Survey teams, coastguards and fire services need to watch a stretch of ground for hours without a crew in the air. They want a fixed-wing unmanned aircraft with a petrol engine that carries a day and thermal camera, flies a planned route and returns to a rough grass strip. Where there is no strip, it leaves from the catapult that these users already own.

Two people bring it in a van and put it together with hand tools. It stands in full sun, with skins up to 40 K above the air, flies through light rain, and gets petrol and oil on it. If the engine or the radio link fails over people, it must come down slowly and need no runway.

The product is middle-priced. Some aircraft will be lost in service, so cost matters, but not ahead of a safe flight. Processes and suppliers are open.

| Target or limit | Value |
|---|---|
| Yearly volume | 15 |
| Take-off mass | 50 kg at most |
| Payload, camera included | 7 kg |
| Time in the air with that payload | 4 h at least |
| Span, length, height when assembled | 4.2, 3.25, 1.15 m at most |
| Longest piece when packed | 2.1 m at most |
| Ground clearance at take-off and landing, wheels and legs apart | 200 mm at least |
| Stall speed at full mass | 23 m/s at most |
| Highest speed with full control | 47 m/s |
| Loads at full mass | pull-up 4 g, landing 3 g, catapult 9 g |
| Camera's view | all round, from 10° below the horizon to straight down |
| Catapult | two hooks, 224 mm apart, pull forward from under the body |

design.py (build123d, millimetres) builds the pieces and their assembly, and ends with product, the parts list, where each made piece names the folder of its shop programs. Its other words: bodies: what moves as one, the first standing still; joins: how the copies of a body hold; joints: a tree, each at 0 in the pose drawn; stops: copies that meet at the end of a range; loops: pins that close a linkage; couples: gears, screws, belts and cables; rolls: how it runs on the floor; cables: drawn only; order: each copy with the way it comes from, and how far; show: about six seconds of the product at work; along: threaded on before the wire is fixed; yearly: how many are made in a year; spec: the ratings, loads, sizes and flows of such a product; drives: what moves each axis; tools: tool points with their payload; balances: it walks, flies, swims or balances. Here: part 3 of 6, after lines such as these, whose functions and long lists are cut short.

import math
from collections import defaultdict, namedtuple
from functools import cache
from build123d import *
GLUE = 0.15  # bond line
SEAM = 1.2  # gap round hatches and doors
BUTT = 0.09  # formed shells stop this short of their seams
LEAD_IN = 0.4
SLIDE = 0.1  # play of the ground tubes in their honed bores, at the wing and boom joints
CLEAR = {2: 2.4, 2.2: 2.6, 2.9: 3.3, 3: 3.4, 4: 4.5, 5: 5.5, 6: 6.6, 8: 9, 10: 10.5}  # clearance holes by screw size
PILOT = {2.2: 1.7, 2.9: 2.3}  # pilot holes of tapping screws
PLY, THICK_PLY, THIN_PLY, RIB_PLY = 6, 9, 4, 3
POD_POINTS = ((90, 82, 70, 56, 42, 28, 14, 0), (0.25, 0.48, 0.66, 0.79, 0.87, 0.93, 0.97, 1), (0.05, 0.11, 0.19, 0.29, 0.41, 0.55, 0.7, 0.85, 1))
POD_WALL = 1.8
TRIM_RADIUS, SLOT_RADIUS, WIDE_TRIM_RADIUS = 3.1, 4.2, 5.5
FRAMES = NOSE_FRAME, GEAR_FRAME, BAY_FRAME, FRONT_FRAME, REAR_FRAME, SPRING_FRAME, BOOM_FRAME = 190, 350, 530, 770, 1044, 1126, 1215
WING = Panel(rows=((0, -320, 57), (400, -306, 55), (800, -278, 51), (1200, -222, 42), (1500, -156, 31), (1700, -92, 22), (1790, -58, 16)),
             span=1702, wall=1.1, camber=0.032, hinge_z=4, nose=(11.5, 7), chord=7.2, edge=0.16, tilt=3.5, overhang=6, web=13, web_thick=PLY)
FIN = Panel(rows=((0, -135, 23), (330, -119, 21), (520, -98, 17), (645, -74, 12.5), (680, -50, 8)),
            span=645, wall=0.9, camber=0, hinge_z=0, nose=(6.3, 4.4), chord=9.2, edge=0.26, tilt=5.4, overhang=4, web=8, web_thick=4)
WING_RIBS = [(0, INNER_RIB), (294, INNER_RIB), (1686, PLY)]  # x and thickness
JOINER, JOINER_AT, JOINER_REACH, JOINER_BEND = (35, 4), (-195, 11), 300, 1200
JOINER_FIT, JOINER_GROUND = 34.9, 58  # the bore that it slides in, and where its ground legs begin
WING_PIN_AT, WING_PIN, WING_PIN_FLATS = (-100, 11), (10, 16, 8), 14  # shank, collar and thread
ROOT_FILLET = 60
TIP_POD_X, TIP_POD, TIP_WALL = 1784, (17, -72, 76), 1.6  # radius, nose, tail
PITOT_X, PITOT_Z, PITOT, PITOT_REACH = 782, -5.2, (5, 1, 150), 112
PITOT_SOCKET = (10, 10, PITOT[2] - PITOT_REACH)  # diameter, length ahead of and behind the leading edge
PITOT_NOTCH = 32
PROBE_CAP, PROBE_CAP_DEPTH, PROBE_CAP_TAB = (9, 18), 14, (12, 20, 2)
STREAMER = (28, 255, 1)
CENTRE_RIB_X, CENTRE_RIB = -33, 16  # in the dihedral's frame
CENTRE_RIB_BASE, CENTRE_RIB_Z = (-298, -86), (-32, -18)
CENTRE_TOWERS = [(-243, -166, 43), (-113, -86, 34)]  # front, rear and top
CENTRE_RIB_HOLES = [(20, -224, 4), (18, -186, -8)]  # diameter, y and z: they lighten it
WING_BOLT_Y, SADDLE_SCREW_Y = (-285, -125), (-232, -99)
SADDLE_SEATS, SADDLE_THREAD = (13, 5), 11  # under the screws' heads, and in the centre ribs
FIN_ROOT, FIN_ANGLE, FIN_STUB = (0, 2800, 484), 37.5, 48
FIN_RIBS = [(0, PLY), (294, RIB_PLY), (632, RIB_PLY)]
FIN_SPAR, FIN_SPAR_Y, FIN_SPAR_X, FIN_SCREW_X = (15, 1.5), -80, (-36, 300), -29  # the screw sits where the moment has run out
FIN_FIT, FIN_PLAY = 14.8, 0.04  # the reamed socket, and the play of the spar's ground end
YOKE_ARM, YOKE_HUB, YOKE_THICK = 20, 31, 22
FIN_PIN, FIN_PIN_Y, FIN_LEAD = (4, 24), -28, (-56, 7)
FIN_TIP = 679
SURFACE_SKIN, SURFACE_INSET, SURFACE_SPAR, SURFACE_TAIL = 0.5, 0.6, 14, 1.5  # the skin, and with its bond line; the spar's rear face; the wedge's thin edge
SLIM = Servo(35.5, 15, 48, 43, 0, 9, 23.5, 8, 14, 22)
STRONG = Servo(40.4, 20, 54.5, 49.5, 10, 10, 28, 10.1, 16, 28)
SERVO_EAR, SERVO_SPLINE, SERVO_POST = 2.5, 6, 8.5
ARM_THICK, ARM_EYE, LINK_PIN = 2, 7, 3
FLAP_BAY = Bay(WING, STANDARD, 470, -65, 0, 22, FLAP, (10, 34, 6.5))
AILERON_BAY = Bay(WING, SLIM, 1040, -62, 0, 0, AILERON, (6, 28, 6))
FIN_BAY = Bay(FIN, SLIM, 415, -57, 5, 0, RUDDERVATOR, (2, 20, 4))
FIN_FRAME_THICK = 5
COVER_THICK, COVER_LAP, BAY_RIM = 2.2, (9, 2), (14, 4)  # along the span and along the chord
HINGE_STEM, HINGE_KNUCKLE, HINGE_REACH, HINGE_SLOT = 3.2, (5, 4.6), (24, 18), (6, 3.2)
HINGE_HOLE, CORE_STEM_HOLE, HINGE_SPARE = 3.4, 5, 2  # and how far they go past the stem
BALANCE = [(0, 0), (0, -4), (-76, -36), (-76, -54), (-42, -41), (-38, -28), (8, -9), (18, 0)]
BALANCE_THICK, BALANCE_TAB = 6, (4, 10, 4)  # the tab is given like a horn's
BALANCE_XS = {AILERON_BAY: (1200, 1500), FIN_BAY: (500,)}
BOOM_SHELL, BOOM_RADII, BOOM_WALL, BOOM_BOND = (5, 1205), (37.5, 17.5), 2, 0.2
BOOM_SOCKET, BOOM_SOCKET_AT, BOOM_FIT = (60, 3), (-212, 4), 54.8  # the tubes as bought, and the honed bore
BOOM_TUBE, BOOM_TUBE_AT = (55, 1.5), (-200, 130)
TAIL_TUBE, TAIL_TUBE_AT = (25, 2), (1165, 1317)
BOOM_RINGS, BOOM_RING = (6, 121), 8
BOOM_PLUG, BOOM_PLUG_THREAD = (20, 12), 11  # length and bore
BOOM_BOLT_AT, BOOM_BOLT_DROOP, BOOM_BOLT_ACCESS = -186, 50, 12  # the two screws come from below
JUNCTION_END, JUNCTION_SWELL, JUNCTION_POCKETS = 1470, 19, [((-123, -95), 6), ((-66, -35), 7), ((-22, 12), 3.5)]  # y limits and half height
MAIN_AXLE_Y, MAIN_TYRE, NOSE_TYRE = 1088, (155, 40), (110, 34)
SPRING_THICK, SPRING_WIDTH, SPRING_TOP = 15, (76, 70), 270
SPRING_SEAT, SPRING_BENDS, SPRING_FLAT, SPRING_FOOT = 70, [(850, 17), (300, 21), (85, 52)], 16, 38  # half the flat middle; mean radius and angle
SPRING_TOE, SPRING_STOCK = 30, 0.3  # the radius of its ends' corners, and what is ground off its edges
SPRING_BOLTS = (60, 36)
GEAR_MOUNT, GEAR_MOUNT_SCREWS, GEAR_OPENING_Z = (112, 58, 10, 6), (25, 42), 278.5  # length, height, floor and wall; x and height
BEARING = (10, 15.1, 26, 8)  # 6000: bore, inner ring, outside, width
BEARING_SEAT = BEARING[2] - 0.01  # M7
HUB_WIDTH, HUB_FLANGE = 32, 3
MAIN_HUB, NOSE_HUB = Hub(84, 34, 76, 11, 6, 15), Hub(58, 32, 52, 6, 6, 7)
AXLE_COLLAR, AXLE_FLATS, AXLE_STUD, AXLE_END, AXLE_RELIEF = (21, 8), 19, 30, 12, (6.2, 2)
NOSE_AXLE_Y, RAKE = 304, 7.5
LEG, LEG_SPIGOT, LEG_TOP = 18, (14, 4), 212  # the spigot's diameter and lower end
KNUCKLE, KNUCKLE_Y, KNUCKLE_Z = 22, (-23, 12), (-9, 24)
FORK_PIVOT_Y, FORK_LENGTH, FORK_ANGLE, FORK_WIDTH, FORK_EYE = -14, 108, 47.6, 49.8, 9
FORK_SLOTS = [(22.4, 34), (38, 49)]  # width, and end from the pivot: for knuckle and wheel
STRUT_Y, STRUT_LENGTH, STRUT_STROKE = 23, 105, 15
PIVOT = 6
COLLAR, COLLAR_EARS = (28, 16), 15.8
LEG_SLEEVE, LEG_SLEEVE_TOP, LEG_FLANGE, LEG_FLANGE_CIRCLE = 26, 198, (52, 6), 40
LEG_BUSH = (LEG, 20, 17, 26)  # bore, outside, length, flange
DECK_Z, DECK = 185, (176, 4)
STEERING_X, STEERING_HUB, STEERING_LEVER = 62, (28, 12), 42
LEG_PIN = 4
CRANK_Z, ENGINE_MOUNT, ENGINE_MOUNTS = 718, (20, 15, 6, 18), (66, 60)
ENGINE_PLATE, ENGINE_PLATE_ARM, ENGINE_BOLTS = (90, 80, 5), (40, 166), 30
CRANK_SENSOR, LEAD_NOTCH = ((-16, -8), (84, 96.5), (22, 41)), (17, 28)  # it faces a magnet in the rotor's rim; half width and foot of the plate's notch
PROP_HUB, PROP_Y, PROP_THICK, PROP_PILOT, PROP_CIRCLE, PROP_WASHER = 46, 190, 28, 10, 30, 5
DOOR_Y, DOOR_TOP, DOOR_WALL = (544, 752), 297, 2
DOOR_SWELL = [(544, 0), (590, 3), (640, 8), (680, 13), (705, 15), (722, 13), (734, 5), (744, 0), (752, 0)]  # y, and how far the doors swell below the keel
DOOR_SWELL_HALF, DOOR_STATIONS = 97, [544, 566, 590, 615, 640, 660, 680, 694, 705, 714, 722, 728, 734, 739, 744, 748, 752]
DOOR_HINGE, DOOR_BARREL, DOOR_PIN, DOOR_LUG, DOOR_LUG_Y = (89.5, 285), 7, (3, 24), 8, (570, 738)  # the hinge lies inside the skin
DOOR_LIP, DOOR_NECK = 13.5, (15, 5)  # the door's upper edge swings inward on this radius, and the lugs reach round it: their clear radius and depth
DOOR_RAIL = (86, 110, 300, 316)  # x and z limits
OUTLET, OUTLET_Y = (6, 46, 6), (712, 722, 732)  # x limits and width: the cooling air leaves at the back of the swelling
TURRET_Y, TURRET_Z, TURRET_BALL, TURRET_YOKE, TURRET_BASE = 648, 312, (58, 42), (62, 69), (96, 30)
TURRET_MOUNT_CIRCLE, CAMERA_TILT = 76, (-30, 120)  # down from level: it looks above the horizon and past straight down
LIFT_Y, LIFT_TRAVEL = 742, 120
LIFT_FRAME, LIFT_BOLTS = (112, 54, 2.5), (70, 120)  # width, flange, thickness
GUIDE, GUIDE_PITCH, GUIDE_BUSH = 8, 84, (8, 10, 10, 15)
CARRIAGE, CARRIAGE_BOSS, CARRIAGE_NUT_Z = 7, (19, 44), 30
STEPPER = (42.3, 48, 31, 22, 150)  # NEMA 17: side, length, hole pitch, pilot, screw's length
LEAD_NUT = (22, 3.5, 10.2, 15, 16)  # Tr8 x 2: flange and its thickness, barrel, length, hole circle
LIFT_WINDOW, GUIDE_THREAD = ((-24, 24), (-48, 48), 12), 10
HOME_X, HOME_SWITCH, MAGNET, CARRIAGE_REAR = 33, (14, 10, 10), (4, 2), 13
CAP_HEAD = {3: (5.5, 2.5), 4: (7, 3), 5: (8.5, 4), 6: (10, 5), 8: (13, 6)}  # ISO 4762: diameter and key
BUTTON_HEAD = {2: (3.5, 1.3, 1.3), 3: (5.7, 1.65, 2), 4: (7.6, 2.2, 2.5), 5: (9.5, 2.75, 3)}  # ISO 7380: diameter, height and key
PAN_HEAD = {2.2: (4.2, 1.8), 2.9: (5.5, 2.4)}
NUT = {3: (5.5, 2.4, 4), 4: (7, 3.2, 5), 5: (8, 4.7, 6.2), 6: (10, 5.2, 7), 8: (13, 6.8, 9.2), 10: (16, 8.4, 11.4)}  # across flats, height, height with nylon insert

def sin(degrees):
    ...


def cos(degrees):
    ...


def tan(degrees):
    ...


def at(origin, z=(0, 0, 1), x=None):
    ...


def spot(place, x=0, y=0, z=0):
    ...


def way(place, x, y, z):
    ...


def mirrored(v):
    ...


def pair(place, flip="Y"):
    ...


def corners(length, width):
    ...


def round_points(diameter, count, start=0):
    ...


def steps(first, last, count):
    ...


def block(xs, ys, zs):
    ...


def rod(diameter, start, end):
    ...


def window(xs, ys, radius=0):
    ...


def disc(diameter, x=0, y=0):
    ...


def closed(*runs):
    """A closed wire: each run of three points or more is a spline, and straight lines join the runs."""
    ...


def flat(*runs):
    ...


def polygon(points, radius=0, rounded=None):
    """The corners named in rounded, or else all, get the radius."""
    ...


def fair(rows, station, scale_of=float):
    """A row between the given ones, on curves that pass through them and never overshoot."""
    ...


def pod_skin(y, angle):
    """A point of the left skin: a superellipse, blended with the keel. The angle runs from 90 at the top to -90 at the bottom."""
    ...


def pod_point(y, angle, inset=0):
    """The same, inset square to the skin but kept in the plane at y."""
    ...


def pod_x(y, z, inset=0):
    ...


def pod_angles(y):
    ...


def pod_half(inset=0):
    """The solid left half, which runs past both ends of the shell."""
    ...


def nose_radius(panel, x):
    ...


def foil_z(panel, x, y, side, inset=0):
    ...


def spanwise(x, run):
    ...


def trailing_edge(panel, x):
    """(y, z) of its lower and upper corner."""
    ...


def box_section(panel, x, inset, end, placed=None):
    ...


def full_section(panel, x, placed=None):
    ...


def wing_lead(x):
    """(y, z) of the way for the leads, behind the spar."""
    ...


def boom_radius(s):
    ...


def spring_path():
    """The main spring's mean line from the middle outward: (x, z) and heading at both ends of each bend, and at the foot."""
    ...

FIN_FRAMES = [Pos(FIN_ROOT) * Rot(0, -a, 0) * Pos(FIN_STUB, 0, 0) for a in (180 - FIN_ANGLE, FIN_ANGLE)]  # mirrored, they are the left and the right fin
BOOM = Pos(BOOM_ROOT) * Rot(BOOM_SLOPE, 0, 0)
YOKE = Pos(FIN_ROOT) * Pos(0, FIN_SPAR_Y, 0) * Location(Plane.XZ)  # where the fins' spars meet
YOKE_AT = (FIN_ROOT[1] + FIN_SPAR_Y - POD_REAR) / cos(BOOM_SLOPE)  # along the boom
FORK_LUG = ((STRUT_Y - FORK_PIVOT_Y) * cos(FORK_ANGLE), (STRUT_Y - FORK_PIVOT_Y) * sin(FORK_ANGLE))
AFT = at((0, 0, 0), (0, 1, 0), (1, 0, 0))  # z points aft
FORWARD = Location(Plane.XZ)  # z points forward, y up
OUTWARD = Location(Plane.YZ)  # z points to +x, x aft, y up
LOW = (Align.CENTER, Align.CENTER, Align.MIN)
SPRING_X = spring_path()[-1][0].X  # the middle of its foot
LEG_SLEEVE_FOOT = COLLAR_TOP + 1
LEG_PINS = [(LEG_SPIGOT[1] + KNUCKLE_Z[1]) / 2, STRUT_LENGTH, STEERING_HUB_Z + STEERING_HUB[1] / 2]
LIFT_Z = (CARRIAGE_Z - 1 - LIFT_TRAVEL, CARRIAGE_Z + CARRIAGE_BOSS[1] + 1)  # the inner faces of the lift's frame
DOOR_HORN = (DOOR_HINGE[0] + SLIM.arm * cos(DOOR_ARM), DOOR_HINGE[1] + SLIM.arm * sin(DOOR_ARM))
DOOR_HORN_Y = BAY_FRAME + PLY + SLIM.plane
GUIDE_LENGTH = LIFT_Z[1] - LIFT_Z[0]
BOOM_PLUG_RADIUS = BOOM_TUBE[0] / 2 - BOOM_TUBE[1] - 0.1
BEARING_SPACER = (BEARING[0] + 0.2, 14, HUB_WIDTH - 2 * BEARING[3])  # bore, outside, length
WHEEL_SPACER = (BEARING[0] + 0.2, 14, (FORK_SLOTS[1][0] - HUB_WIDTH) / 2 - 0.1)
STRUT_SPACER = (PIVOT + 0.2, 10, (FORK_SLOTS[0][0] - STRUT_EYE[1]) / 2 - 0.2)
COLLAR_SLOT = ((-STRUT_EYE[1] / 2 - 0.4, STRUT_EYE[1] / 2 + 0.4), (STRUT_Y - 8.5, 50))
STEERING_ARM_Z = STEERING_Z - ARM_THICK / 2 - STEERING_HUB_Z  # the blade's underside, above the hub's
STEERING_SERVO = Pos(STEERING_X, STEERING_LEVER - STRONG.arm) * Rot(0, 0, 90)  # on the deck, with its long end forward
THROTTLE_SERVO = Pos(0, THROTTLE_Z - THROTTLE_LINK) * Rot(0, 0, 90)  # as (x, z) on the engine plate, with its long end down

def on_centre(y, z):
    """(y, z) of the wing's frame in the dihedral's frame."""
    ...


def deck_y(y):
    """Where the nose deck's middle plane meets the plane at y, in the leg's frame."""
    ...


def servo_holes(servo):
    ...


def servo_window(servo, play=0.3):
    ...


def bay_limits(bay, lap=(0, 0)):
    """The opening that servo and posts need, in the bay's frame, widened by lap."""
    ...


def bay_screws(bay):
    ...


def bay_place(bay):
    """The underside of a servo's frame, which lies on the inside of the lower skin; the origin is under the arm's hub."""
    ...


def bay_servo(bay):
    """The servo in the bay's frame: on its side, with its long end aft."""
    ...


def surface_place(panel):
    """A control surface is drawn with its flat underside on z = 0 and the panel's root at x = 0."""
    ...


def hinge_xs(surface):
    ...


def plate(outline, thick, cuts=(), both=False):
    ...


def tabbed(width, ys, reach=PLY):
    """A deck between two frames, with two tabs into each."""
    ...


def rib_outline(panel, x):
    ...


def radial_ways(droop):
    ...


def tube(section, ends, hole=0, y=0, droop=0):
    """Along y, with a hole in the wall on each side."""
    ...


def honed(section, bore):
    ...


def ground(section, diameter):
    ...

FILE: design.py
def centre_rib_outline():
    """Drawn as (y, z): a base for the two wing bolts, a tower for the joiner and one for the pin."""
    (front, rear, shoulder), (pin_front, pin_rear, pin_top) = CENTRE_TOWERS
    bottom, base = CENTRE_RIB_Z
    joiner_y, joiner_z = on_centre(*JOINER_AT)
    crown = round(joiner_z + JOINER[0] / 2 + 6)
    ramp = front + 21
    points = [(CENTRE_RIB_BASE[0], bottom), (pin_rear, bottom), (pin_rear, pin_top), (pin_front, pin_top), (pin_front, base), (rear, base), (rear, crown - 12),
              (rear - 12, crown), (ramp + crown - shoulder, crown), (ramp, shoulder), (front, shoulder), (front, base), (CENTRE_RIB_BASE[0], base)]
    face = flat(*([p] for p in points))
    inner = [v for v in face.vertices() if any((Vector(v) - Vector(points[k])).length < 0.01 for k in (4, 5, 9, 11))]
    return face.fillet_2d(5.5, inner)


def make_centre_rib():
    with BuildPart() as rib:
        add(plate(centre_rib_outline(), CENTRE_RIB, [disc(JOINER_FIT, *on_centre(*JOINER_AT)), disc(WING_PIN[0], *on_centre(*WING_PIN_AT)), *(disc(*h) for h in CENTRE_RIB_HOLES)], both=True))
        add([rod(CLEAR[8], (y, CENTRE_RIB_Z[0], 0), (y, CENTRE_RIB_Z[1], 0)) for y in WING_BOLT_Y], mode=Mode.SUBTRACT)
        add([rod(4, (y, tower[2], 0), (y, tower[2] - SADDLE_THREAD, 0)) for y, tower in zip(SADDLE_SCREW_Y, CENTRE_TOWERS)], mode=Mode.SUBTRACT)
    return rib.part


def turned(profile):
    """A solid of revolution about z from (radius, z) corners."""
    with BuildPart() as piece:
        with BuildSketch(Plane.XZ):
            add(flat(*([p] for p in profile)))
        revolve(axis=Axis.Z)
    return piece.part


def wing_pin_profile():
    """z = 0 is the root rib's face; it points into the wing."""
    shank, collar, thread = (d / 2 for d in WING_PIN)
    rib, inner = CENTRE_RIB_X + CENTRE_RIB, CENTRE_RIB_X + 0.5
    return [(0, inner - 14), (thread - 0.8, inner - 14), (thread, inner - 13.2), (thread, inner), (shank - 0.03 - LEAD_IN, inner), (shank - 0.03, inner + LEAD_IN), (shank - 0.03, rib),
            (collar, rib), (collar, 0), (thread, 0), (thread, 18.2), (thread - 0.8, 19), (0, 19)]


def from_hexagon(profile, flats):
    """Turned from hexagon bar, so that a spanner holds its collar."""
    with BuildPart() as piece:
        add(turned(profile))
        add(hexagon(flats, profile[0][1], profile[-1][1]), mode=Mode.INTERSECT)
    return piece.part


def make_wing_pin():
    return from_hexagon(wing_pin_profile(), WING_PIN_FLATS)


def make_root_fillet():
    """The fixed trailing edge between pod and flap, drawn as (y, z)."""
    inset = WING.wall + GLUE
    tongue = [[(y, side * min(side * foil_z(WING, ROOT_FILLET, v, side, inset) for v in (-WING.web, -WING.overhang)))] for y, side in ((-WING.overhang + 0.3, 1), (-WING.web, 1), (-WING.web, -1), (-WING.overhang + 0.3, -1))]
    lip = [[(-WING.overhang + 0.3, foil_z(WING, 0, -WING.overhang, side))] for side in (1, -1)]
    room = flat([(-3, WING.hinge_z + 9.5)], [(-3, WING.hinge_z - 9)], [(48, WING.hinge_z - 6)], [(48, WING.hinge_z)])
    with BuildPart() as piece:
        add(plate(flat(lip[0], *tongue, lip[1], trailing_edge(WING, 0)), ROOT_FILLET, both=True))
        extrude(Pos(0, 0, 2 - ROOT_FILLET / 2) * room, ROOT_FILLET - 4, mode=Mode.SUBTRACT)
        add([rod(6, (-WING.web - 1, WING.hinge_z, z), (0, WING.hinge_z, z)) for z in (-15, 15)], mode=Mode.SUBTRACT)  # the powder leaves here
    return piece.part


def tip_pod(inset):
    radius, nose, tail = TIP_POD
    widest = nose + 0.3 * (tail - nose)
    with BuildPart() as pod:
        with BuildSketch():
            with BuildLine():
                Spline((0, nose + 5 * inset), (radius - inset, widest), (3 - inset / 2, tail - 8 * inset), tangents=((1, 0), (-0.35, 1)), tangent_scalars=(0.8, 1))
                Polyline((3 - inset / 2, tail - 8 * inset), (0, tail - 8 * inset), (0, nose + 5 * inset))
            make_face()
        revolve(axis=Axis.Y)
    return Pos(TIP_POD_X, 0, WING.hinge_z) * pod.part


@cache
def make_left_wing_tip():
    start, rib = WING.span + 0.2, sum(WING_RIBS[-1]) + 0.1
    web = -WING.web - WING.web_thick - 0.3
    with BuildPart() as tip:
        add(Solid.make_loft([full_section(WING, x) for x in steps(start, TIP_POD_X, 3)]))
        add(tip_pod(0))
        extrude(Face(box_section(WING, start, WING.wall + GLUE, web, rib)), start - rib, dir=(1, 0, 0))
        add(Solid.make_loft([box_section(WING, x, TIP_WALL, -4) for x in steps(start + 2, TIP_POD_X - TIP_POD[0] - 3, 2)]), mode=Mode.SUBTRACT)
        add(tip_pod(TIP_WALL), mode=Mode.SUBTRACT)
        y, z = wing_lead(WING_RIBS[-1][0])
        add(rod(7, (rib - 1, y, z), (TIP_POD_X, y, z)), mode=Mode.SUBTRACT)
        add(rod(6, (TIP_POD_X, TIP_POD[1] - 1, WING.hinge_z), (TIP_POD_X, TIP_POD[1] + 20, WING.hinge_z)), mode=Mode.SUBTRACT)  # the light's seat
    return tip.part


def make_right_wing_tip():
    return mirror(make_left_wing_tip(), Plane.YZ)


def make_fin_tip():
    start, rib = FIN.span + 0.2, sum(FIN_RIBS[-1]) + 0.1
    with BuildPart() as tip:
        add(Solid.make_loft([full_section(FIN, x) for x in steps(start, FIN_TIP, 3)]))
        extrude(Face(box_section(FIN, start, FIN.wall + GLUE, -FIN.web - FIN.web_thick - 0.3, rib)), start - rib, dir=(1, 0, 0))
    return mirror(tip.part, Plane.YZ)


def fin_rib(number):
    x, thick = FIN_RIBS[number]
    cuts = [disc(FIN_SPAR[0] + 0.2, FIN_SPAR_Y), disc(FIN_LEAD[1], FIN_LEAD[0])] if number < 2 else []
    return plate(rib_outline(FIN, x + thick), thick, cuts + [disc(FIN_PIN[0] + 0.1, FIN_PIN_Y)] * (number == 0), both=True)


def make_fin_root_rib():
    return fin_rib(0)


def make_fin_middle_rib():
    return fin_rib(1)


def make_fin_tip_rib():
    return fin_rib(2)


def make_pitot_socket():
    """Along y, with the leading edge at y = 0."""
    diameter, ahead, behind = PITOT_SOCKET
    with BuildPart() as socket:
        add(rod(diameter, (0, -ahead, 0), (0, PITOT_NOTCH - 4, 0)))
        chamfer(socket.faces().sort_by(Axis.Y)[0].edges(), 1.2)
        add(block((-diameter / 2, diameter / 2), (14, behind), (-4, 9)))
        add(rod(PITOT[0] + 0.2, (0, -ahead, 0), (0, behind, 0)), mode=Mode.SUBTRACT)
    return socket.part


def make_streamer():
    width, length, thick = STREAMER
    neck = PROBE_CAP_TAB[0] / 2
    return plate(flat(*([(side * x, y)] for side in (1, -1) for x, y in [(neck, 0), (width / 2, -30), (width / 2, -length)][::side])), thick)


# ---------------------------------------------------------------- Control surfaces and their servos


def surface_slope(panel):
    """The angle of the normal on a control surface's flat top, from straight aft."""
    edge = Vector(panel.chord, panel.edge - 1)
    return math.degrees(math.atan2(edge.Y, edge.X) + math.acos(1 / edge.length))


def surface_crown(panel, x, inset=0):
    """(y, z) where the top leaves the round nose."""
    r = nose_radius(panel, x)
    return Vector(0, r) + Vector(r - inset, 0).rotate(Axis.Z, surface_slope(panel))


def under_top(panel, x, y):
    """(y, z) on the spar or the wedge, under the upper skin."""
    crown = surface_crown(panel, x, SURFACE_INSET)
    return Vector(y, crown.Y - (y - crown.X) / tan(surface_slope(panel)))


def surface_spar_section(panel, x):
    """A round nose about the hinge. The lower skin's outside is on z = 0."""
    r = nose_radius(panel, x)
    corners_of = [Vector(0, SURFACE_INSET), Vector(SURFACE_INSET - r, r), surface_crown(panel, x, SURFACE_INSET), under_top(panel, x, SURFACE_SPAR), Vector(SURFACE_SPAR, SURFACE_INSET)]
    low, nose, *rest = spanwise(x, corners_of)
    return Wire([Edge.make_three_point_arc(low, nose, rest[0]), *Wire.make_polygon([*rest, low], close=False).edges()])


def wedge_ends(panel, x):
    """y of its front and its thin edge."""
    front = SURFACE_SPAR + SURFACE_INSET - SURFACE_SKIN
    return front, front + (under_top(panel, x, front).Y - SURFACE_INSET - SURFACE_TAIL) * tan(surface_slope(panel))


def hinge_slot(x):
    return window((x - HINGE_SLOT[0] / 2, x + HINGE_SLOT[0] / 2), (-30, HINGE_SLOT[1] + 2), 2.1)


def hinge_axis(panel, x):
    """A hinge in the surface's own frame."""
    return surface_place(panel).inverse() * Pos(x, 0, panel.hinge_z)


def tab_slot(x, tab, thick):
    start, length, _ = tab
    with BuildSketch(mode=Mode.PRIVATE) as outline:
        with Locations((x, start + length / 2)):
            SlotCenterToCenter(length, thick + 0.2, rotation=90)
    return outline.face()


def fitting_slots(bay):
    """For the tabs of the horn and the balance weights, each with its depth."""
    tabs = [(bay.x, bay.tab, ARM_THICK), *((x, BALANCE_TAB, BALANCE_THICK) for x in BALANCE_XS.get(bay, ()))]
    return [(tab_slot(x, tab, thick), tab[2] + 0.2) for x, tab, thick in tabs]


def surface_fittings(bay):
    """What the hinges' stems and the tabs of horn and balance weights take out of spar and wedge."""
    hinges = [hinge_axis(bay.panel, x) for x in hinge_xs(bay.surface)]
    return [*(rod(HINGE_HOLE, spot(hinge), spot(hinge, y=HINGE_REACH[1] + HINGE_SPARE)) for hinge in hinges), *(Solid.extrude(face, (0, 0, depth)) for face, depth in fitting_slots(bay))]


@cache
def surface_spar(bay):
    with BuildPart() as spar:
        add(Solid.make_loft([surface_spar_section(bay.panel, x) for x in bay.surface], ruled=True))
        extrude([hinge_slot(x) for x in hinge_xs(bay.surface)], 30, dir=(0, 0, 1), mode=Mode.SUBTRACT)
        add(surface_fittings(bay), mode=Mode.SUBTRACT)
    return spar.part


@cache
def surface_core(bay):
    def section(x):
        ends = wedge_ends(bay.panel, x)
        return Wire.make_polygon(spanwise(x, [*(Vector(y, SURFACE_INSET) for y in ends), *(under_top(bay.panel, x, y) for y in ends[::-1])]))

    with BuildPart() as core:
        add(Solid.make_loft([section(x) for x in bay.surface], ruled=True))
        add(surface_fittings(bay), mode=Mode.SUBTRACT)
    return core.part

def upper_skin_corners(bay):
    """Of its outside, in the surface's frame: the front edge from root to tip, then the trailing edge."""
    panel = bay.panel
    tail = lambda x: Vector(panel.chord, panel.edge) * nose_radius(panel, x)
    return [*(spanwise(x, [surface_crown(panel, x)])[0] for x in bay.surface), *(spanwise(x, [tail(x)])[0] for x in bay.surface[::-1])]


def upper_skin_place(bay):
    """Its middle plane, in the surface's frame."""
    root, tip, _, tail = upper_skin_corners(bay)
    return at(root, (tip - root).cross(tail - root), tip - root) * Pos(-bay.surface[0], 0, -SURFACE_SKIN / 2)


def upper_surface_skin(bay):
    """Both skins are flat, and are turned over for the other side."""
    outline = polygon([tuple(spot(upper_skin_place(bay).inverse(), *corner))[:2] for corner in upper_skin_corners(bay)])
    return plate(outline, SURFACE_SKIN, [hinge_slot(x) for x in hinge_xs(bay.surface)], both=True)


def lower_surface_skin(bay):
    outline = polygon([*((x, 0) for x in bay.surface), *((x, bay.panel.chord * nose_radius(bay.panel, x)) for x in bay.surface[::-1])])
    return plate(outline, SURFACE_SKIN, [*(hinge_slot(x) for x in hinge_xs(bay.surface)), *(face for face, _ in fitting_slots(bay))], both=True)


def make_left_flap_spar():
    return surface_spar(FLAP_BAY)


def make_right_flap_spar():
    return mirror(surface_spar(FLAP_BAY), Plane.YZ)


def make_left_flap_core():
    return surface_core(FLAP_BAY)


def make_right_flap_core():
    return mirror(surface_core(FLAP_BAY), Plane.YZ)


def make_left_aileron_spar():
    return surface_spar(AILERON_BAY)


def make_right_aileron_spar():
    return mirror(surface_spar(AILERON_BAY), Plane.YZ)


def make_left_aileron_core():
    return surface_core(AILERON_BAY)


def make_right_aileron_core():
    return mirror(surface_core(AILERON_BAY), Plane.YZ)


def make_ruddervator_spar():
    return mirror(surface_spar(FIN_BAY), Plane.YZ)


def make_ruddervator_core():
    return mirror(surface_core(FIN_BAY), Plane.YZ)


def make_upper_flap_skin():
    return upper_surface_skin(FLAP_BAY)


def make_lower_flap_skin():
    return lower_surface_skin(FLAP_BAY)


def make_upper_aileron_skin():
    return upper_surface_skin(AILERON_BAY)


def make_lower_aileron_skin():
    return lower_surface_skin(AILERON_BAY)


def make_upper_ruddervator_skin():
    return upper_surface_skin(FIN_BAY)


def make_lower_ruddervator_skin():
    return lower_surface_skin(FIN_BAY)


def horn_place(bay):
    """In the panel's frame: on the surface's underside, square to the hinge."""
    return Pos(bay.x, 0, bay.panel.hinge_z) * Rot(bay.panel.tilt, 0, 0) * Pos(0, 0, -nose_radius(bay.panel, bay.x) - 0.05) * OUTWARD


def tangent(point, centre, radius, side):
    out = Vector(point) - Vector(centre)
    return Vector(centre) + out.normalized().rotate(Axis.Z, side * math.degrees(math.acos(radius / out.length))) * radius


def blade_outline(eye, front, rear, radius=ARM_EYE / 2):
    """A lever from a straight root, front to rear, round an eye."""
    a, b = tangent(front, eye, radius, 1), tangent(rear, eye, radius, -1)
    tip = eye + (eye - (Vector(front) + Vector(rear)) / 2).normalized() * radius
    face = Face(Wire([Edge.make_line(front, a), Edge.make_three_point_arc(a, tip, b), Edge.make_line(b, rear), Edge.make_line(rear, front)]))
    return face if face.normal_at().Z > 0 else -face


def control_horn(bay):
    start, length, depth = bay.tab
    eye = Vector(0, -bay.servo.arm).rotate(Axis.Z, bay.rake - bay.panel.tilt) + Vector(0, nose_radius(bay.panel, bay.x) + 0.05)
    with BuildSketch() as outline:
        add(blade_outline(eye, (start - 2, 0), (start + length + 2, 0)))
        add(window((start, start + length), (0, depth)))
    return plate(outline.sketch, ARM_THICK, [disc(LINK_PIN + 0.1, eye.X, eye.Y)], both=True)


def make_flap_horn():
    return control_horn(FLAP_BAY)


def make_aileron_horn():
    return control_horn(AILERON_BAY)


def make_ruddervator_horn():
    return control_horn(FIN_BAY)


def make_balance_weight():
    """As cut; it is ground until the surface hangs level."""
    start, length, depth = BALANCE_TAB
    with BuildSketch() as outline:
        add(polygon(BALANCE, 3, BALANCE[1:7]))
        add(window((start, start + length), (0, depth)))
    return plate(outline.sketch, BALANCE_THICK, both=True)


def servo_frame(bay, thick=THICK_PLY):
    """Symmetric about its middle, which is the origin."""
    xs, ys = bay_limits(bay)
    centred = Pos(-sum(xs) / 2, -sum(ys) / 2)
    return plate(centred * window(*bay_limits(bay, BAY_RIM), 3), thick, [centred * window(xs, ys), *(centred * disc(PILOT[2.2], *p) for p in bay_screws(bay))])


def make_flap_servo_frame():
    return servo_frame(FLAP_BAY)


def make_aileron_servo_frame():
    return servo_frame(AILERON_BAY)


def make_fin_servo_frame():
    """The fin's skin is too curved for a flat frame, so this one has a rim that follows it. In the bay's frame."""
    xs, ys = bay_limits(FIN_BAY)
    inside = Solid.make_loft([box_section(FIN, FIN_BAY.x + x, FIN.wall + BUTT, -FIN.overhang) for x in steps(xs[0] - 20, xs[1] + 20, 2)])
    rim = window(*bay_limits(FIN_BAY, BAY_RIM), 3) - window(*bay_limits(FIN_BAY, (COVER_LAP[0] + 0.5, COVER_LAP[1] + 0.5)), TRIM_RADIUS + 0.5)
    with BuildPart() as frame:
        add(Pos(sum(xs) / 2, sum(ys) / 2) * servo_frame(FIN_BAY, FIN_FRAME_THICK))
        extrude(rim, 3, dir=(0, 0, -1))
        add(bay_place(FIN_BAY).inverse() * inside, mode=Mode.INTERSECT)
    return mirror(frame.part, Plane.YZ)


@cache
def servo_cover(bay):
    """The servo is screwed to two posts on the cover, and comes out with it."""
    servo, place = bay.servo, bay_servo(bay)
    with BuildPart() as cover:
        extrude(window(*bay_limits(bay, COVER_LAP), TRIM_RADIUS), -COVER_THICK)
        if bay.rise:
            extrude(window(*bay_limits(bay, (1, 1)), TRIM_RADIUS), -bay.rise - COVER_THICK)
            fillet(cover.edges().group_by(Axis.Z)[0], 1.5)
            extrude(window(*bay_limits(bay, (-0.5, -0.5)), 1), -bay.rise, mode=Mode.SUBTRACT)
        for ends in ((servo.axis + 0.3, servo.axis + SERVO_POST), (servo.axis - servo.length - SERVO_POST, servo.axis - servo.length - 0.3)):
            add(place * block(ends, (-servo.across / 2 - 4, servo.width / 2), (-10, 0)))
        add([rod(PILOT[2.9], spot(place, *hole), spot(place, *hole, -10)) for hole in servo_holes(servo)], mode=Mode.SUBTRACT)
        with BuildSketch():
            with Locations((0, 2)):
                RectangleRounded(ARM_THICK + 7, 30, 2)
        extrude(amount=-10, mode=Mode.SUBTRACT)
        with Locations(*bay_screws(bay)):
            Hole(CLEAR[2.2] / 2, COVER_THICK)
    return cover.part


def make_left_flap_cover():
    return servo_cover(FLAP_BAY)


def make_right_flap_cover():
    return mirror(make_left_flap_cover(), Plane.YZ)


def make_left_aileron_cover():
    return servo_cover(AILERON_BAY)


def make_right_aileron_cover():
    return mirror(make_left_aileron_cover(), Plane.YZ)


def make_fin_servo_cover():
    return mirror(servo_cover(FIN_BAY), Plane.YZ)


# ---------------------------------------------------------------- Boom and tail junction


def make_tapered_tube():
    """Along z."""
    outside = [(boom_radius(s), s) for s in BOOM_SHELL]
    return turned([*outside, *((radius - BOOM_WALL, s) for radius, s in outside[::-1])])


def make_boom_socket():
    return tube(honed(BOOM_SOCKET, BOOM_FIT), BOOM_SOCKET_AT, CLEAR[5], BOOM_BOLT_AT, BOOM_BOLT_DROOP)


def make_boom_tube():
    return tube(ground(BOOM_TUBE, BOOM_FIT - SLIDE), BOOM_TUBE_AT, CLEAR[5], BOOM_BOLT_AT, BOOM_BOLT_DROOP)


def make_tail_tube():
    return tube(TAIL_TUBE, TAIL_TUBE_AT, LEG_PIN, YOKE_AT)


def boom_bore(s):
    return round(2 * (boom_radius(s) - BOOM_WALL - BOOM_BOND), 1)


def boom_ring(s):
    return plate(disc(boom_bore(s + BOOM_RING)), BOOM_RING, [disc(BOOM_FIT + 0.1)])


def make_front_boom_ring():
    return boom_ring(BOOM_RINGS[0])


def make_rear_boom_ring():
    return boom_ring(BOOM_RINGS[1])


def reducing_ring_profile():
    """It fills the cone's small end round the tail tube."""
    length, bore = BOOM_SHELL[1] - TAIL_TUBE_AT[0], TAIL_TUBE[0] / 2 + 0.1
    return [(boom_bore(BOOM_SHELL[1]) / 2 + 0.05, length), (boom_bore(TAIL_TUBE_AT[0]) / 2 + 0.05, 0), (bore, 0), (bore, length)]


def make_reducing_ring():
    return turned(reducing_ring_profile())


def boom_plug_ways():
    return [way(AFT.inverse(), *out) for out in radial_ways(BOOM_BOLT_DROOP)]


def make_boom_plug():
    """It takes the two screws and holds the tail's connector."""
    with BuildPart() as plug:
        Cylinder(BOOM_PLUG_RADIUS, BOOM_PLUG[0])
        chamfer(plug.edges().filter_by(GeomType.CIRCLE), LEAD_IN)
        Hole(BOOM_PLUG[1] / 2 + 0.05)
        add([rod(5, out * (BOOM_PLUG_RADIUS - BOOM_PLUG_THREAD), out * 30) for out in boom_plug_ways()], mode=Mode.SUBTRACT)
    return plug.part


def yoke_outline(play=0):
    """As (x, z) about the point where the spars meet: two arms on a hub."""
    half = YOKE_ARM / 2 + play
    with BuildSketch() as outline:
        add([Rot(0, 0, a) * window((0, FIN_STUB - 0.2 + 5 * play), (-half, half)) for a in (FIN_ANGLE, 180 - FIN_ANGLE)])
        add(disc(YOKE_HUB + 2 * play, 0, spot(YOKE.inverse() * BOOM, y=YOKE_AT).Y))
        fillet([v for v in outline.vertices() if Vector(v).length < FIN_STUB / 2], TRIM_RADIUS - play)
    return outline.face()


def fin_screws():
    """On the yoke's arms, inside the V."""
    return pair(FIN_FRAMES[1] * Pos(FIN_SCREW_X, FIN_SPAR_Y, YOKE_ARM / 2))


def make_tail_yoke():
    """It leads the moments of both fins into the tail tube."""
    local, outline = YOKE.inverse(), yoke_outline()
    with BuildPart() as yoke:
        extrude(outline, YOKE_THICK / 2, both=True)
        add(local * BOOM * rod(TAIL_TUBE[0] + 0.2, (0, YOKE_AT - YOKE_THICK, 0), (0, YOKE_AT + YOKE_THICK, 0)), mode=Mode.SUBTRACT)
        add(local * BOOM * Pos(0, YOKE_AT, 0) * cross_pin_hole(0), mode=Mode.SUBTRACT)
        add([local * fin * rod(FIN_FIT, (0, FIN_SPAR_Y, 0), (FIN_SPAR_X[0] - 0.5, FIN_SPAR_Y, 0)) for fin in FIN_FRAMES], mode=Mode.SUBTRACT)
        chamfer([yoke.edges().filter_by(GeomType.CIRCLE).sort_by_distance(spot(local * fin, y=FIN_SPAR_Y))[0] for fin in FIN_FRAMES], LEAD_IN)
        add([local * screw * upright(3, -YOKE_ARM / 2, 0) for screw in fin_screws()], mode=Mode.SUBTRACT)
    return yoke.part


@cache
def whole_junction():
    """The fairing round the yoke, in the boom's frame."""
    start, radius, swell = BOOM_SHELL[1] + 0.3, BOOM_RADII[1] + 0.3, JUNCTION_SWELL
    fins, seat = [BOOM.inverse() * frame for frame in FIN_FRAMES], BOOM.inverse() * YOKE * yoke_outline(GLUE)
    with BuildPart() as junction:
        with BuildSketch():
            with BuildLine():
                Polyline((3, JUNCTION_END), (0, JUNCTION_END), (0, start), (radius, start), (swell, start + 80), (swell, start + 130))
                Spline((swell, start + 130), (3, JUNCTION_END), tangents=((0, 1), (-0.25, 1)))
            make_face()
        revolve(axis=Axis.Y)
        for fin in fins:
            add(fin * Solid.extrude(Face(full_section(FIN, 0, -0.2)), (8 - FIN_STUB, 0, 0)))
        add(rod(TAIL_TUBE[0] + 0.3, (0, start, 0), (0, start + 125, 0)), mode=Mode.SUBTRACT)
        with BuildSketch():
            Polygon((0, start + 119), (swell - 3, start + 119), (swell - 3.5, start + 170), (4, JUNCTION_END - 25), (0, JUNCTION_END - 25), align=None)
            Polygon((0, start + 8), (radius - 2, start + 8), (radius - 2, start + 76), (0, start + 76), align=None)
        revolve(axis=Axis.Y, mode=Mode.SUBTRACT)
        extrude(seat, YOKE_THICK / 2 + GLUE, both=True, mode=Mode.SUBTRACT)
        for fin in fins:
            hole = lambda diameter, y, depth: rod(diameter, spot(fin, 0, y, 0), spot(fin, -depth, y, 0))
            add([hole(FIN_PIN[0] + 0.3, FIN_PIN_Y, FIN_PIN[1] / 2 + 1), hole(FIN_LEAD[1], FIN_LEAD[0], FIN_STUB - 2)], mode=Mode.SUBTRACT)
            for ys, half in JUNCTION_POCKETS:
                extrude(fin * OUTWARD * window(ys, (-half, half), half - 0.5), 28, dir=way(fin, -1, 0, 0), mode=Mode.SUBTRACT)
        add([BOOM.inverse() * screw * upright(7, 0, 5) for screw in fin_screws()], mode=Mode.SUBTRACT)
    return junction.part


def junction_part(keep):
    """The fairing is parted at the yoke's front face."""
    with BuildPart() as piece:
        add(whole_junction())
        split(bisect_by=Plane(BOOM.inverse() * YOKE).offset(YOKE_THICK / 2 + 0.2 * (keep is Keep.TOP)), keep=keep)
    return piece.part


def make_junction_nose():
    return junction_part(Keep.TOP)


def make_tail_junction():
    return junction_part(Keep.BOTTOM)


# ---------------------------------------------------------------- Landing gear


def spring_width(x):
    return SPRING_WIDTH[0] + (SPRING_WIDTH[1] - SPRING_WIDTH[0]) * max(x - SPRING_SEAT, 0) / (SPRING_X - SPRING_SEAT)


def make_main_spring():
    """Its top is on z = 0. Seen from above it tapers straight toward the axles, so that its edges can be ground."""
    def face(side):
        off = lambda point, heading: point + Vector(sin(heading), cos(heading)) * (side * SPRING_THICK / 2) - Vector(0, SPRING_TOP)
        path = spring_path()
        edges = [Edge.make_line((0, off(*path[0]).Y), off(*path[0]))]
        for start, end, after in zip(path[0::2], path[1::2], path[2::2]):
            edges += [Edge.make_tangent_arc(off(*start), (cos(start[1]), -sin(start[1])), off(*end)), Edge.make_line(off(*end), off(*after))]
        return edges

    upper, lower = face(1), face(-1)
    arch = Face(Wire([*upper, Edge.make_line(upper[-1] @ 1, lower[-1] @ 1), *lower, Edge.make_line(upper[0] @ 0, lower[0] @ 0)]))
    edge = [(x, spring_width(x) / 2) for x in (0, SPRING_SEAT, SPRING_X + SPRING_THICK)]
    half, toe = SPRING_WIDTH[1] / 2 + SPRING_STOCK, spring_path()[-1][0].Y - SPRING_TOP
    toe_corners = window((-half, half), (toe, toe + SPRING_TOE)) - window((-half, half), (toe, 0), SPRING_TOE)
    with BuildPart() as spring:
        extrude(Plane.XZ * arch, SPRING_WIDTH[0], both=True)
        extrude(polygon([*edge, *((x, -y) for x, y in edge[::-1])]), SPRING_TOP, both=True, mode=Mode.INTERSECT)
        extrude(Plane.YZ * toe_corners, SPRING_X + SPRING_THICK, dir=(1, 0, 0), mode=Mode.SUBTRACT)
        axle_z = MAIN_TYRE[0] / 2 - SPRING_TOP
        add(rod(CLEAR[10], (SPRING_X - 10, 0, axle_z), (SPRING_X + 10, 0, axle_z)), mode=Mode.SUBTRACT)
        mirror(about=Plane.YZ)
        with Locations(*corners(*SPRING_BOLTS)):
            Hole(CLEAR[6] / 2, SPRING_THICK)
    return spring.part


def gear_mount_screws():
    """On the outer faces of its two walls, with z pointing out."""
    x, z = GEAR_MOUNT_SCREWS
    return [[Pos(side * x, end * SPRING_WIDTH[0] / 2, z) * out for side in (1, -1)] for end, out in ((-1, FORWARD), (1, AFT))]


def make_gear_mount():
    """A channel: the spring is bolted under its floor, and its walls are bonded and screwed to two frames."""
    length, height, floor, wall = GEAR_MOUNT
    half = SPRING_WIDTH[0] / 2
    with BuildPart() as mount:
        Box(length, 2 * half, height, align=LOW)
        add(block((-length, length), (wall - half, half - wall), (floor, height)), mode=Mode.SUBTRACT)
        with Locations(*[(x, y, floor) for x, y in corners(*SPRING_BOLTS)]):
            Hole(6 / 2)
        add([rod(5, spot(place), spot(place, z=-wall)) for places in gear_mount_screws() for place in places], mode=Mode.SUBTRACT)
    return mount.part


def hub_profile(hub):
    """The turned section, as (radius, z): a rim with two flanges, and a bearing seat at each end."""
    half, rim, seat, land = HUB_WIDTH / 2, hub.rim / 2, BEARING_SEAT / 2, BEARING[2] / 2 - 2
    side = [(rim, half - HUB_FLANGE), (rim + HUB_FLANGE, half - HUB_FLANGE), (rim + HUB_FLANGE, half - LEAD_IN), (rim + HUB_FLANGE - LEAD_IN, half),
            (seat + LEAD_IN, half), (seat, half - LEAD_IN), (seat, half - BEARING[3]), (land, half - BEARING[3])]
    return [*side, *((r, -z) for r, z in side[::-1])]


def wheel_hub(hub):
    with BuildPart() as piece:
        add(turned(hub_profile(hub)))
        for side in (1, -1):
            with BuildSketch(Plane.XY.offset(side * HUB_WIDTH / 2)):
                Circle(hub.dish / 2)
                Circle(hub.boss / 2, mode=Mode.SUBTRACT)
            extrude(amount=-side * hub.depth, mode=Mode.SUBTRACT)
        with PolarLocations((hub.dish + hub.boss) / 4, hub.holes):
            Hole(hub.hole / 2)
    return piece.part


def make_main_hub():
    return wheel_hub(MAIN_HUB)


def make_nose_hub():
    return wheel_hub(NOSE_HUB)


def main_axle_profile():
    """z = 0 seats on the spring; the wheel is on the + side."""
    collar, width = AXLE_COLLAR[0] / 2, AXLE_COLLAR[1]
    journal, end, relief = BEARING[0] / 2 - 0.005, width + HUB_WIDTH - 0.5, AXLE_RELIEF[0] / 2
    return [(0, -AXLE_STUD), (4, -AXLE_STUD), (5, 1 - AXLE_STUD), (5, 0), (collar, 0), (collar, width - 2), (7, width - 2), (7, width), (journal, width), (journal, end - LEAD_IN),
            (journal - LEAD_IN, end), (relief, end), (relief, end + AXLE_RELIEF[1]), (4, end + AXLE_RELIEF[1]), (4, end + AXLE_END - 0.8), (3.2, end + AXLE_END), (0, end + AXLE_END)]


def make_main_axle():
    return from_hexagon(main_axle_profile(), AXLE_FLATS)


def spacer(bore, outside, length):
    with BuildPart() as piece:
        Cylinder(outside / 2, length, align=LOW)
        Hole(bore / 2)
    return piece.part


def make_bearing_spacer():
    return spacer(*BEARING_SPACER)


def make_wheel_spacer():
    return spacer(*WHEEL_SPACER)


def make_strut_spacer():
    return spacer(*STRUT_SPACER)


def nose_leg_profile():
    leg, spigot, foot = LEG / 2 - 0.02, LEG_SPIGOT[0] / 2 - 0.02, LEG_SPIGOT[1]
    return [(0, foot), (spigot - LEAD_IN, foot), (spigot, foot + LEAD_IN), (spigot, KNUCKLE_Z[1]), (leg, KNUCKLE_Z[1]), (leg, LEG_TOP - 0.8), (leg - 0.8, LEG_TOP), (0, LEG_TOP)]


def cross_pin_hole(z):
    return rod(LEG_PIN, (-30, 0, z), (30, 0, z))


def make_nose_leg():
    with BuildPart() as leg:
        add(turned(nose_leg_profile()))
        add([cross_pin_hole(z) for z in LEG_PINS], mode=Mode.SUBTRACT)
    return leg.part


def knuckle_outline():
    """As (y, z) of the leg's frame."""
    face = window(KNUCKLE_Y, KNUCKLE_Z)
    return face.fillet_2d(7, face.vertices().group_by(Axis.Y)[0])


def make_knuckle():
    with BuildPart() as knuckle:
        add(plate(knuckle_outline(), KNUCKLE, [disc(PIVOT + 0.05, FORK_PIVOT_Y), disc(LEG_PIN, 0, LEG_PINS[0])], both=True))
        add(rod(LEG_SPIGOT[0], (0, LEG_SPIGOT[1] - 1, 0), (0, KNUCKLE_Z[1], 0)), mode=Mode.SUBTRACT)
    return knuckle.part


def fork_outline():
    """Round the pivot, the strut's lug and the axle, with a straight underside and a waist over the wheel."""
    r, lug, axle = FORK_EYE, Vector(FORK_LUG), Vector(FORK_LENGTH, 0)
    waist = Vector(FORK_SLOTS[1][1] + 8, 15)
    out = lug.normalized().rotate(Axis.Z, 90) * r
    a, b = tangent(waist, lug, r, 1), tangent(waist, axle, r, -1)
    face = Face(Wire([Edge.make_line((0, -r), (FORK_LENGTH, -r)), Edge.make_three_point_arc((FORK_LENGTH, -r), (FORK_LENGTH + r, 0), b), Edge.make_line(b, waist), Edge.make_line(waist, a),
                      Edge.make_three_point_arc(a, lug + Vector(0, r), lug + out), Edge.make_line(lug + out, out), Edge.make_three_point_arc(out, (-r, 0), (0, -r))]))
    return face.fillet_2d(20, [face.vertices().sort_by_distance(waist)[0]])


def fork_slots():
    """Seen along the fork's y, as (x, z)."""
    (front_width, front_end), (rear_width, rear_start) = FORK_SLOTS
    return [window((-40, front_end), (-front_width / 2, front_width / 2), 5.5), window((rear_start, FORK_LENGTH + 40), (-rear_width / 2, rear_width / 2), 10)]


def make_nose_fork():
    with BuildPart() as fork:
        add(plate(fork_outline(), FORK_WIDTH, [disc(PIVOT + 0.05), disc(PIVOT + 0.05, *FORK_LUG), disc(BEARING[0] + 0.05, FORK_LENGTH)], both=True))
        extrude([Plane.XZ * face for face in fork_slots()], 60, dir=(0, 1, 0), both=True, mode=Mode.SUBTRACT)
    return fork.part


def ring_with_lug(ring, lug, reach):
    """A hub with a straight lug toward +y, blended into it."""
    with BuildSketch() as outline:
        Circle(ring / 2)
        Rectangle(lug, reach, align=(Align.CENTER, Align.MIN))
        fillet([v for v in outline.vertices() if 1 < v.Y < ring / 2 and abs(abs(v.X) - lug / 2) < 0.01], 3.5)
    return outline.sketch


def collar_outline():
    return ring_with_lug(COLLAR[0], COLLAR_EARS, STRUT_Y + 7) - window(*COLLAR_SLOT, 3.1)


def make_strut_collar():
    with BuildPart() as collar:
        add(plate(collar_outline(), COLLAR[1], [disc(LEG)], both=True))
        add([cross_pin_hole(0), rod(PIVOT + 0.05, (-20, STRUT_Y, 0), (20, STRUT_Y, 0))], mode=Mode.SUBTRACT)
    return collar.part


def steering_arm_outline():
    """Hub and eye, and their two tangents."""
    hub, eye, centre = STEERING_HUB[0] / 2, ARM_EYE / 2, Vector(0, STEERING_LEVER)
    out = Vector(1, 0).rotate(Axis.Z, math.degrees(math.asin((hub - eye) / STEERING_LEVER)))
    a, b = out * hub, centre + out * eye
    return Face(Wire([Edge.make_line(a, b), Edge.make_three_point_arc(b, centre + (0, eye), mirrored(b)), Edge.make_line(mirrored(b), mirrored(a)), Edge.make_three_point_arc(mirrored(a), (0, -hub), a)]))


def make_steering_arm():
    with BuildPart() as arm:
        Cylinder(STEERING_HUB[0] / 2, STEERING_HUB[1], align=LOW)
        extrude(Pos(0, 0, STEERING_ARM_Z) * steering_arm_outline(), ARM_THICK, dir=(0, 0, 1))
        Hole(LEG / 2)
        with Locations((0, STEERING_LEVER)):
            Hole(LINK_PIN / 2 + 0.05)
        add(cross_pin_hole(STEERING_HUB[1] / 2), mode=Mode.SUBTRACT)
    return arm.part


def leg_sleeve_profile():
    outside, bore, flange = LEG_SLEEVE / 2, LEG_BUSH[1] / 2, LEG_FLANGE[0] / 2
    return [(bore + LEAD_IN, LEG_SLEEVE_FOOT), (outside, LEG_SLEEVE_FOOT), (outside, DECK_Z - LEG_FLANGE[1]), (flange, DECK_Z - LEG_FLANGE[1]), (flange, DECK_Z), (outside, DECK_Z),
            (outside, LEG_SLEEVE_TOP - LEAD_IN), (outside - LEAD_IN, LEG_SLEEVE_TOP), (bore + LEAD_IN, LEG_SLEEVE_TOP), (bore, LEG_SLEEVE_TOP - LEAD_IN), (bore, LEG_SLEEVE_FOOT + LEAD_IN)]


def make_leg_sleeve():
    with BuildPart() as sleeve:
        add(turned(leg_sleeve_profile()))
        with Locations(*[(x, y, DECK_Z) for x, y in round_points(LEG_FLANGE_CIRCLE, 4, 45)]):
            Hole(4 / 2)
    return sleeve.part


def make_nose_deck():
    lean = DECK[1] / 2 * tan(RAKE) + 0.05
    outline = tabbed(DECK[0], (deck_y(NOSE_FRAME + PLY) + lean, deck_y(GEAR_FRAME) - lean))
    cuts = [disc(LEG_SLEEVE + 0.3), *(disc(CLEAR[4], *p) for p in round_points(LEG_FLANGE_CIRCLE, 4, 45)), STEERING_SERVO * servo_window(STRONG),
            *(STEERING_SERVO * disc(3, *p) for p in servo_holes(STRONG)), window((-76, -42), (-65, 50), 12)]
    return plate(outline, DECK[1], cuts)


# ---------------------------------------------------------------- Engine plate, turret lift and belly doors


def make_engine_plate():
    """Drawn as (x, z) about the crank."""
    width, height, thick = ENGINE_PLATE
    with BuildSketch() as outline:
        RectangleRounded(width, height, 10)
        add(window((-ENGINE_PLATE_ARM[0] / 2, ENGINE_PLATE_ARM[0] / 2), (-ENGINE_PLATE_ARM[1], 0), 8))
    cuts = [*(disc(CLEAR[6], *p) for p in corners(*ENGINE_MOUNTS)), *(disc(CLEAR[5], *p) for p in corners(ENGINE_BOLTS, ENGINE_BOLTS)), disc(20), window((-9, 9), (-95, -50), 8),
            THROTTLE_SERVO * servo_window(SLIM), *(THROTTLE_SERVO * disc(3, *p) for p in servo_holes(SLIM)), window((-LEAD_NOTCH[0], LEAD_NOTCH[0]), (LEAD_NOTCH[1], height), 4)]
    return plate(outline.sketch, thick, cuts)


def make_propeller_washer():
    return plate(disc(PROP_HUB), PROP_WASHER, [disc(PROP_PILOT + 0.2), *(disc(CLEAR[5], *p) for p in round_points(PROP_CIRCLE, 6))])


def lift_flange_holes():
    """As (diameter, x, distance from the frame). In the lower flange the motor's holes let the driver through."""
    reach = FRONT_FRAME - LIFT_Y
    holes = [(CLEAR[4], side * GUIDE_PITCH / 2, reach) for side in (1, -1)]
    return holes + [(STEPPER[3] + 0.4, 0, reach), *((CLEAR[3], x, reach + z) for x, z in corners(STEPPER[2], STEPPER[2]))]


def make_lift_frame():
    """A channel: its web lies on the front frame, and its flanges hold the guide rods and the motor."""
    width, flange, thick = LIFT_FRAME
    half = (LIFT_Z[1] - LIFT_Z[0]) / 2
    with BuildPart() as frame:
        with BuildSketch(Plane.YZ):
            add(window((-half - thick, half + thick), (0, 2 * flange), 2 * thick))
            add(window((-half, half), (thick, 2 * flange - thick), thick), mode=Mode.SUBTRACT)
            add(window((-2 * half, 2 * half), (flange, 3 * flange)), mode=Mode.SUBTRACT)
        extrude(amount=width / 2, both=True)
        extrude([window(*LIFT_WINDOW), *(disc(CLEAR[4], *p) for p in corners(*LIFT_BOLTS))], thick, dir=(0, 0, 1), mode=Mode.SUBTRACT)
        for side in (1, -1):
            add([rod(d, (x, side * half, z), (x, side * (half + thick), z)) for d, x, z in lift_flange_holes()], mode=Mode.SUBTRACT)
    return frame.part


def make_guide_rod():
    with BuildPart() as guide:
        Cylinder(GUIDE / 2, GUIDE_LENGTH, align=LOW)
        chamfer(guide.edges().filter_by(GeomType.CIRCLE), LEAD_IN)
        add([rod(4, (0, 0, 0), (0, 0, GUIDE_THREAD)), rod(4, (0, 0, GUIDE_LENGTH), (0, 0, GUIDE_LENGTH - GUIDE_THREAD))], mode=Mode.SUBTRACT)
    return guide.part


def turret_mounts():
    return [(x, y + TURRET_Y - LIFT_Y) for x, y in round_points(TURRET_MOUNT_CIRCLE, 3, -90)]


def make_turret_carriage():
    boss, height = CARRIAGE_BOSS
    reach, half = TURRET_Y - LIFT_Y, GUIDE_PITCH / 2
    with BuildPart() as carriage:
        with BuildSketch():
            add(window((-half - boss / 2, half + boss / 2), (reach - TURRET_MOUNT_CIRCLE / 2 - 11, CARRIAGE_REAR), 12))
            add([disc(44, 0, reach), window((-25, 25), (reach + 34, -20), 10)], mode=Mode.SUBTRACT)
        extrude(amount=CARRIAGE)
        with Locations((half, 0), (-half, 0)):
            Cylinder(boss / 2 - 0.5, height, align=LOW)
        Cylinder(LEAD_NUT[0] / 2 + 1, CARRIAGE_NUT_Z, align=LOW)
        add(block((-half, half), (-2, 2), (0, CARRIAGE_NUT_Z - 4)))
        with BuildSketch(Plane.YZ):  # gussets
            Polygon((0, 1), (0, height - 4), (reach - 20, CARRIAGE), (reach - 20, 1), align=None)
        gusset = extrude(amount=2, both=True, mode=Mode.PRIVATE)
        with Locations((half + 2, 0), (-half - 2, 0)):
            add(gusset)
        with Locations((half, 0), (-half, 0)):
            Hole(GUIDE_BUSH[1] / 2 + GLUE)  # the bushes are bonded in, lined up on the rods
        Hole(LEAD_NUT[2] / 2 + 0.2)
        with Locations(*round_points(LEAD_NUT[4], 2, 90)):
            Hole(CLEAR[3] / 2)
        with Locations(*turret_mounts(), *corners(STEPPER[2], STEPPER[2])):
            Hole(CLEAR[4] / 2)
        add(along_y(MAGNET[0] + 0.2, CARRIAGE_REAR - MAGNET[1], CARRIAGE_REAR, HOME_X, CARRIAGE / 2), mode=Mode.SUBTRACT)
    return carriage.part


def door_pins():
    """y of each pin's front end."""
    return [y - DOOR_PIN[1] / 2 for y in DOOR_LUG_Y]


def along_hinge(diameter, front, rear):
    return rod(diameter, (DOOR_HINGE[0], front, DOOR_HINGE[1]), (DOOR_HINGE[0], rear, DOOR_HINGE[1]))


def door_body(inset):
    """The keel's left half, solid, with the swelling over the turret."""
    def section(y):
        (depth,), keel = fair(DOOR_SWELL, y), pod_angles(y)[-len(POD_POINTS[2]) - 1:]
        run = [pod_point(y, a, inset) - Vector(0, 0, depth * max(1 - (pod_skin(y, a).X / DOOR_SWELL_HALF) ** 8, 0)) for a in keel]
        return closed(run, [(0, y, DOOR_RAIL[3]), (run[0].X, y, DOOR_RAIL[3])])

    return Solid.make_loft([section(y) for y in DOOR_STATIONS])


@cache
def make_left_belly_door():
    front, rear = DOOR_Y[0] + SEAM, DOOR_Y[1] - SEAM
    hinge_x, hinge_z = DOOR_HINGE
    limits = window((SEAM / 2, 200), (200, hinge_z)) + disc(2 * DOOR_LIP, *DOOR_HINGE)
    skin = [(pod_x(DOOR_HORN_Y, z, DOOR_WALL / 2), z) for z in steps(hinge_z - 18, hinge_z, 4)]
    horn = blade_outline(Vector(DOOR_HORN), DOOR_HINGE, skin[0]) + polygon([*skin, DOOR_HINGE]) - disc(LINK_PIN + 0.2, *DOOR_HORN)
    barrel = disc(DOOR_BARREL, *DOOR_HINGE) + Pos(DOOR_HINGE) * Rot(0, 0, -25) * window((0, 5.6), (-2, 2))
    with BuildPart() as door:
        extrude(Pos(0, front, 0) * FORWARD * barrel, rear - front, dir=(0, 1, 0))
        add([block((0, 200), (y - DOOR_LUG / 2 - 0.3, y + DOOR_LUG / 2 + 0.3), (200, DOOR_TOP)) for y in DOOR_LUG_Y], mode=Mode.SUBTRACT)
        add((door_body(0) & extrude(Pos(0, front, 0) * FORWARD * limits, rear - front, dir=(0, 1, 0), mode=Mode.PRIVATE)) - door_body(DOOR_WALL))
        extrude([window(OUTLET[:2], (y, y + OUTLET[2]), 2) for y in OUTLET_Y], hinge_z, dir=(0, 0, 1), mode=Mode.SUBTRACT)
        extrude(Pos(0, DOOR_HORN_Y, 0) * FORWARD * horn, ARM_THICK / 2, dir=(0, 1, 0), both=True)
        add([along_hinge(DOOR_PIN[0] + 0.1, *ends) for ends in ((front, door_pins()[0] + DOOR_PIN[1]), (door_pins()[1], rear))], mode=Mode.SUBTRACT)
    return door.part


def make_right_belly_door():
    return mirror(make_left_belly_door(), Plane.YZ)

@cache
def make_left_door_rail():
    """Bonded inside the shell over the opening; its two goosenecks carry the door."""
    (hinge_x, hinge_z), (inboard, outboard, bottom, top), (clear, depth) = DOOR_HINGE, DOOR_RAIL, DOOR_NECK
    eye, back = DOOR_BARREL / 2, hinge_x - clear - depth
    bends = [(back, hinge_z - eye), (back, bottom + 2 * depth)]
    outline = polygon([(hinge_x, hinge_z - eye), *bends, (hinge_x, bottom + 2 * depth)], 2 * depth, bends)
    neck = outline - (disc(2 * clear, *DOOR_HINGE) & window((0, 200), (hinge_z + eye / 2, top))) + disc(DOOR_BARREL, *DOOR_HINGE)
    with BuildPart() as rail:
        add(block((inboard, outboard), (DOOR_LUG_Y[0] - 10, DOOR_LUG_Y[1] + 10), (bottom, top)))
        add(pod_half(POD_WALL + GLUE), mode=Mode.INTERSECT)
        for y in DOOR_LUG_Y:
            extrude(Pos(0, y, 0) * FORWARD * neck, DOOR_LUG / 2, dir=(0, 1, 0), both=True)
        add(along_hinge(DOOR_PIN[0] + 0.25, *DOOR_Y), mode=Mode.SUBTRACT)
    return rail.part


def make_right_door_rail():
    return mirror(make_left_door_rail(), Plane.YZ)


# ---------------------------------------------------------------- Bought: standard parts


def hexagon(across_flats, bottom, top):
    radius = across_flats / 2 / cos(30)
    return Solid.extrude(flat(*([(x, y, bottom)] for x, y in round_points(2 * radius, 6))), (0, 0, top - bottom))


def upright(diameter, bottom, top, x=0, y=0):
    return rod(diameter, (x, y, bottom), (x, y, top))


def built(solids, holes=()):
    with BuildPart() as piece:
        for solid in solids:
            add(solid)
        for hole in holes:
            add(hole, mode=Mode.SUBTRACT)
    return piece.part


def shank(d, length):
    return [(0, -length), (0.38 * d, -length), (d / 2, 0.12 * d - length), (d / 2, 0)]


def make_cap_screw(d, length):
    head, key = CAP_HEAD[d]
    return built([turned([*shank(d, length), (head / 2, 0), (head / 2, 0.9 * d), (head / 2 - 0.1 * d, d), (0, d)])], [hexagon(key, 0.45 * d, d)])


def make_button_screw(d, length):
    head, height, key = BUTTON_HEAD[d]
    dome = [(head / 2, 0), (head / 2, 0.15 * height), (0.44 * head, 0.45 * height), (0.34 * head, 0.8 * height), (0.24 * head, height), (0, height)]
    return built([turned([*shank(d, length), *dome])], [hexagon(key, 0.35 * height, height)])


def make_tapping_screw(d, length):
    head, height = PAN_HEAD[d]
    body = turned([(0, -length), (0.1 * d, -length), (d / 2, 0.8 * d - length), (d / 2, 0), (head / 2, 0), (head / 2, 0.58 * height), (head / 3, height), (0, height)])
    recess = block((-0.22 * head, 0.22 * head), (-0.3, 0.3), (0.4 * height, height))
    return built([body], [recess, recess.rotate(Axis.Z, 90)])


def make_nut(d, height=None):
    return built([hexagon(NUT[d][0], 0, height or NUT[d][1])], [upright(d, 0, d)])
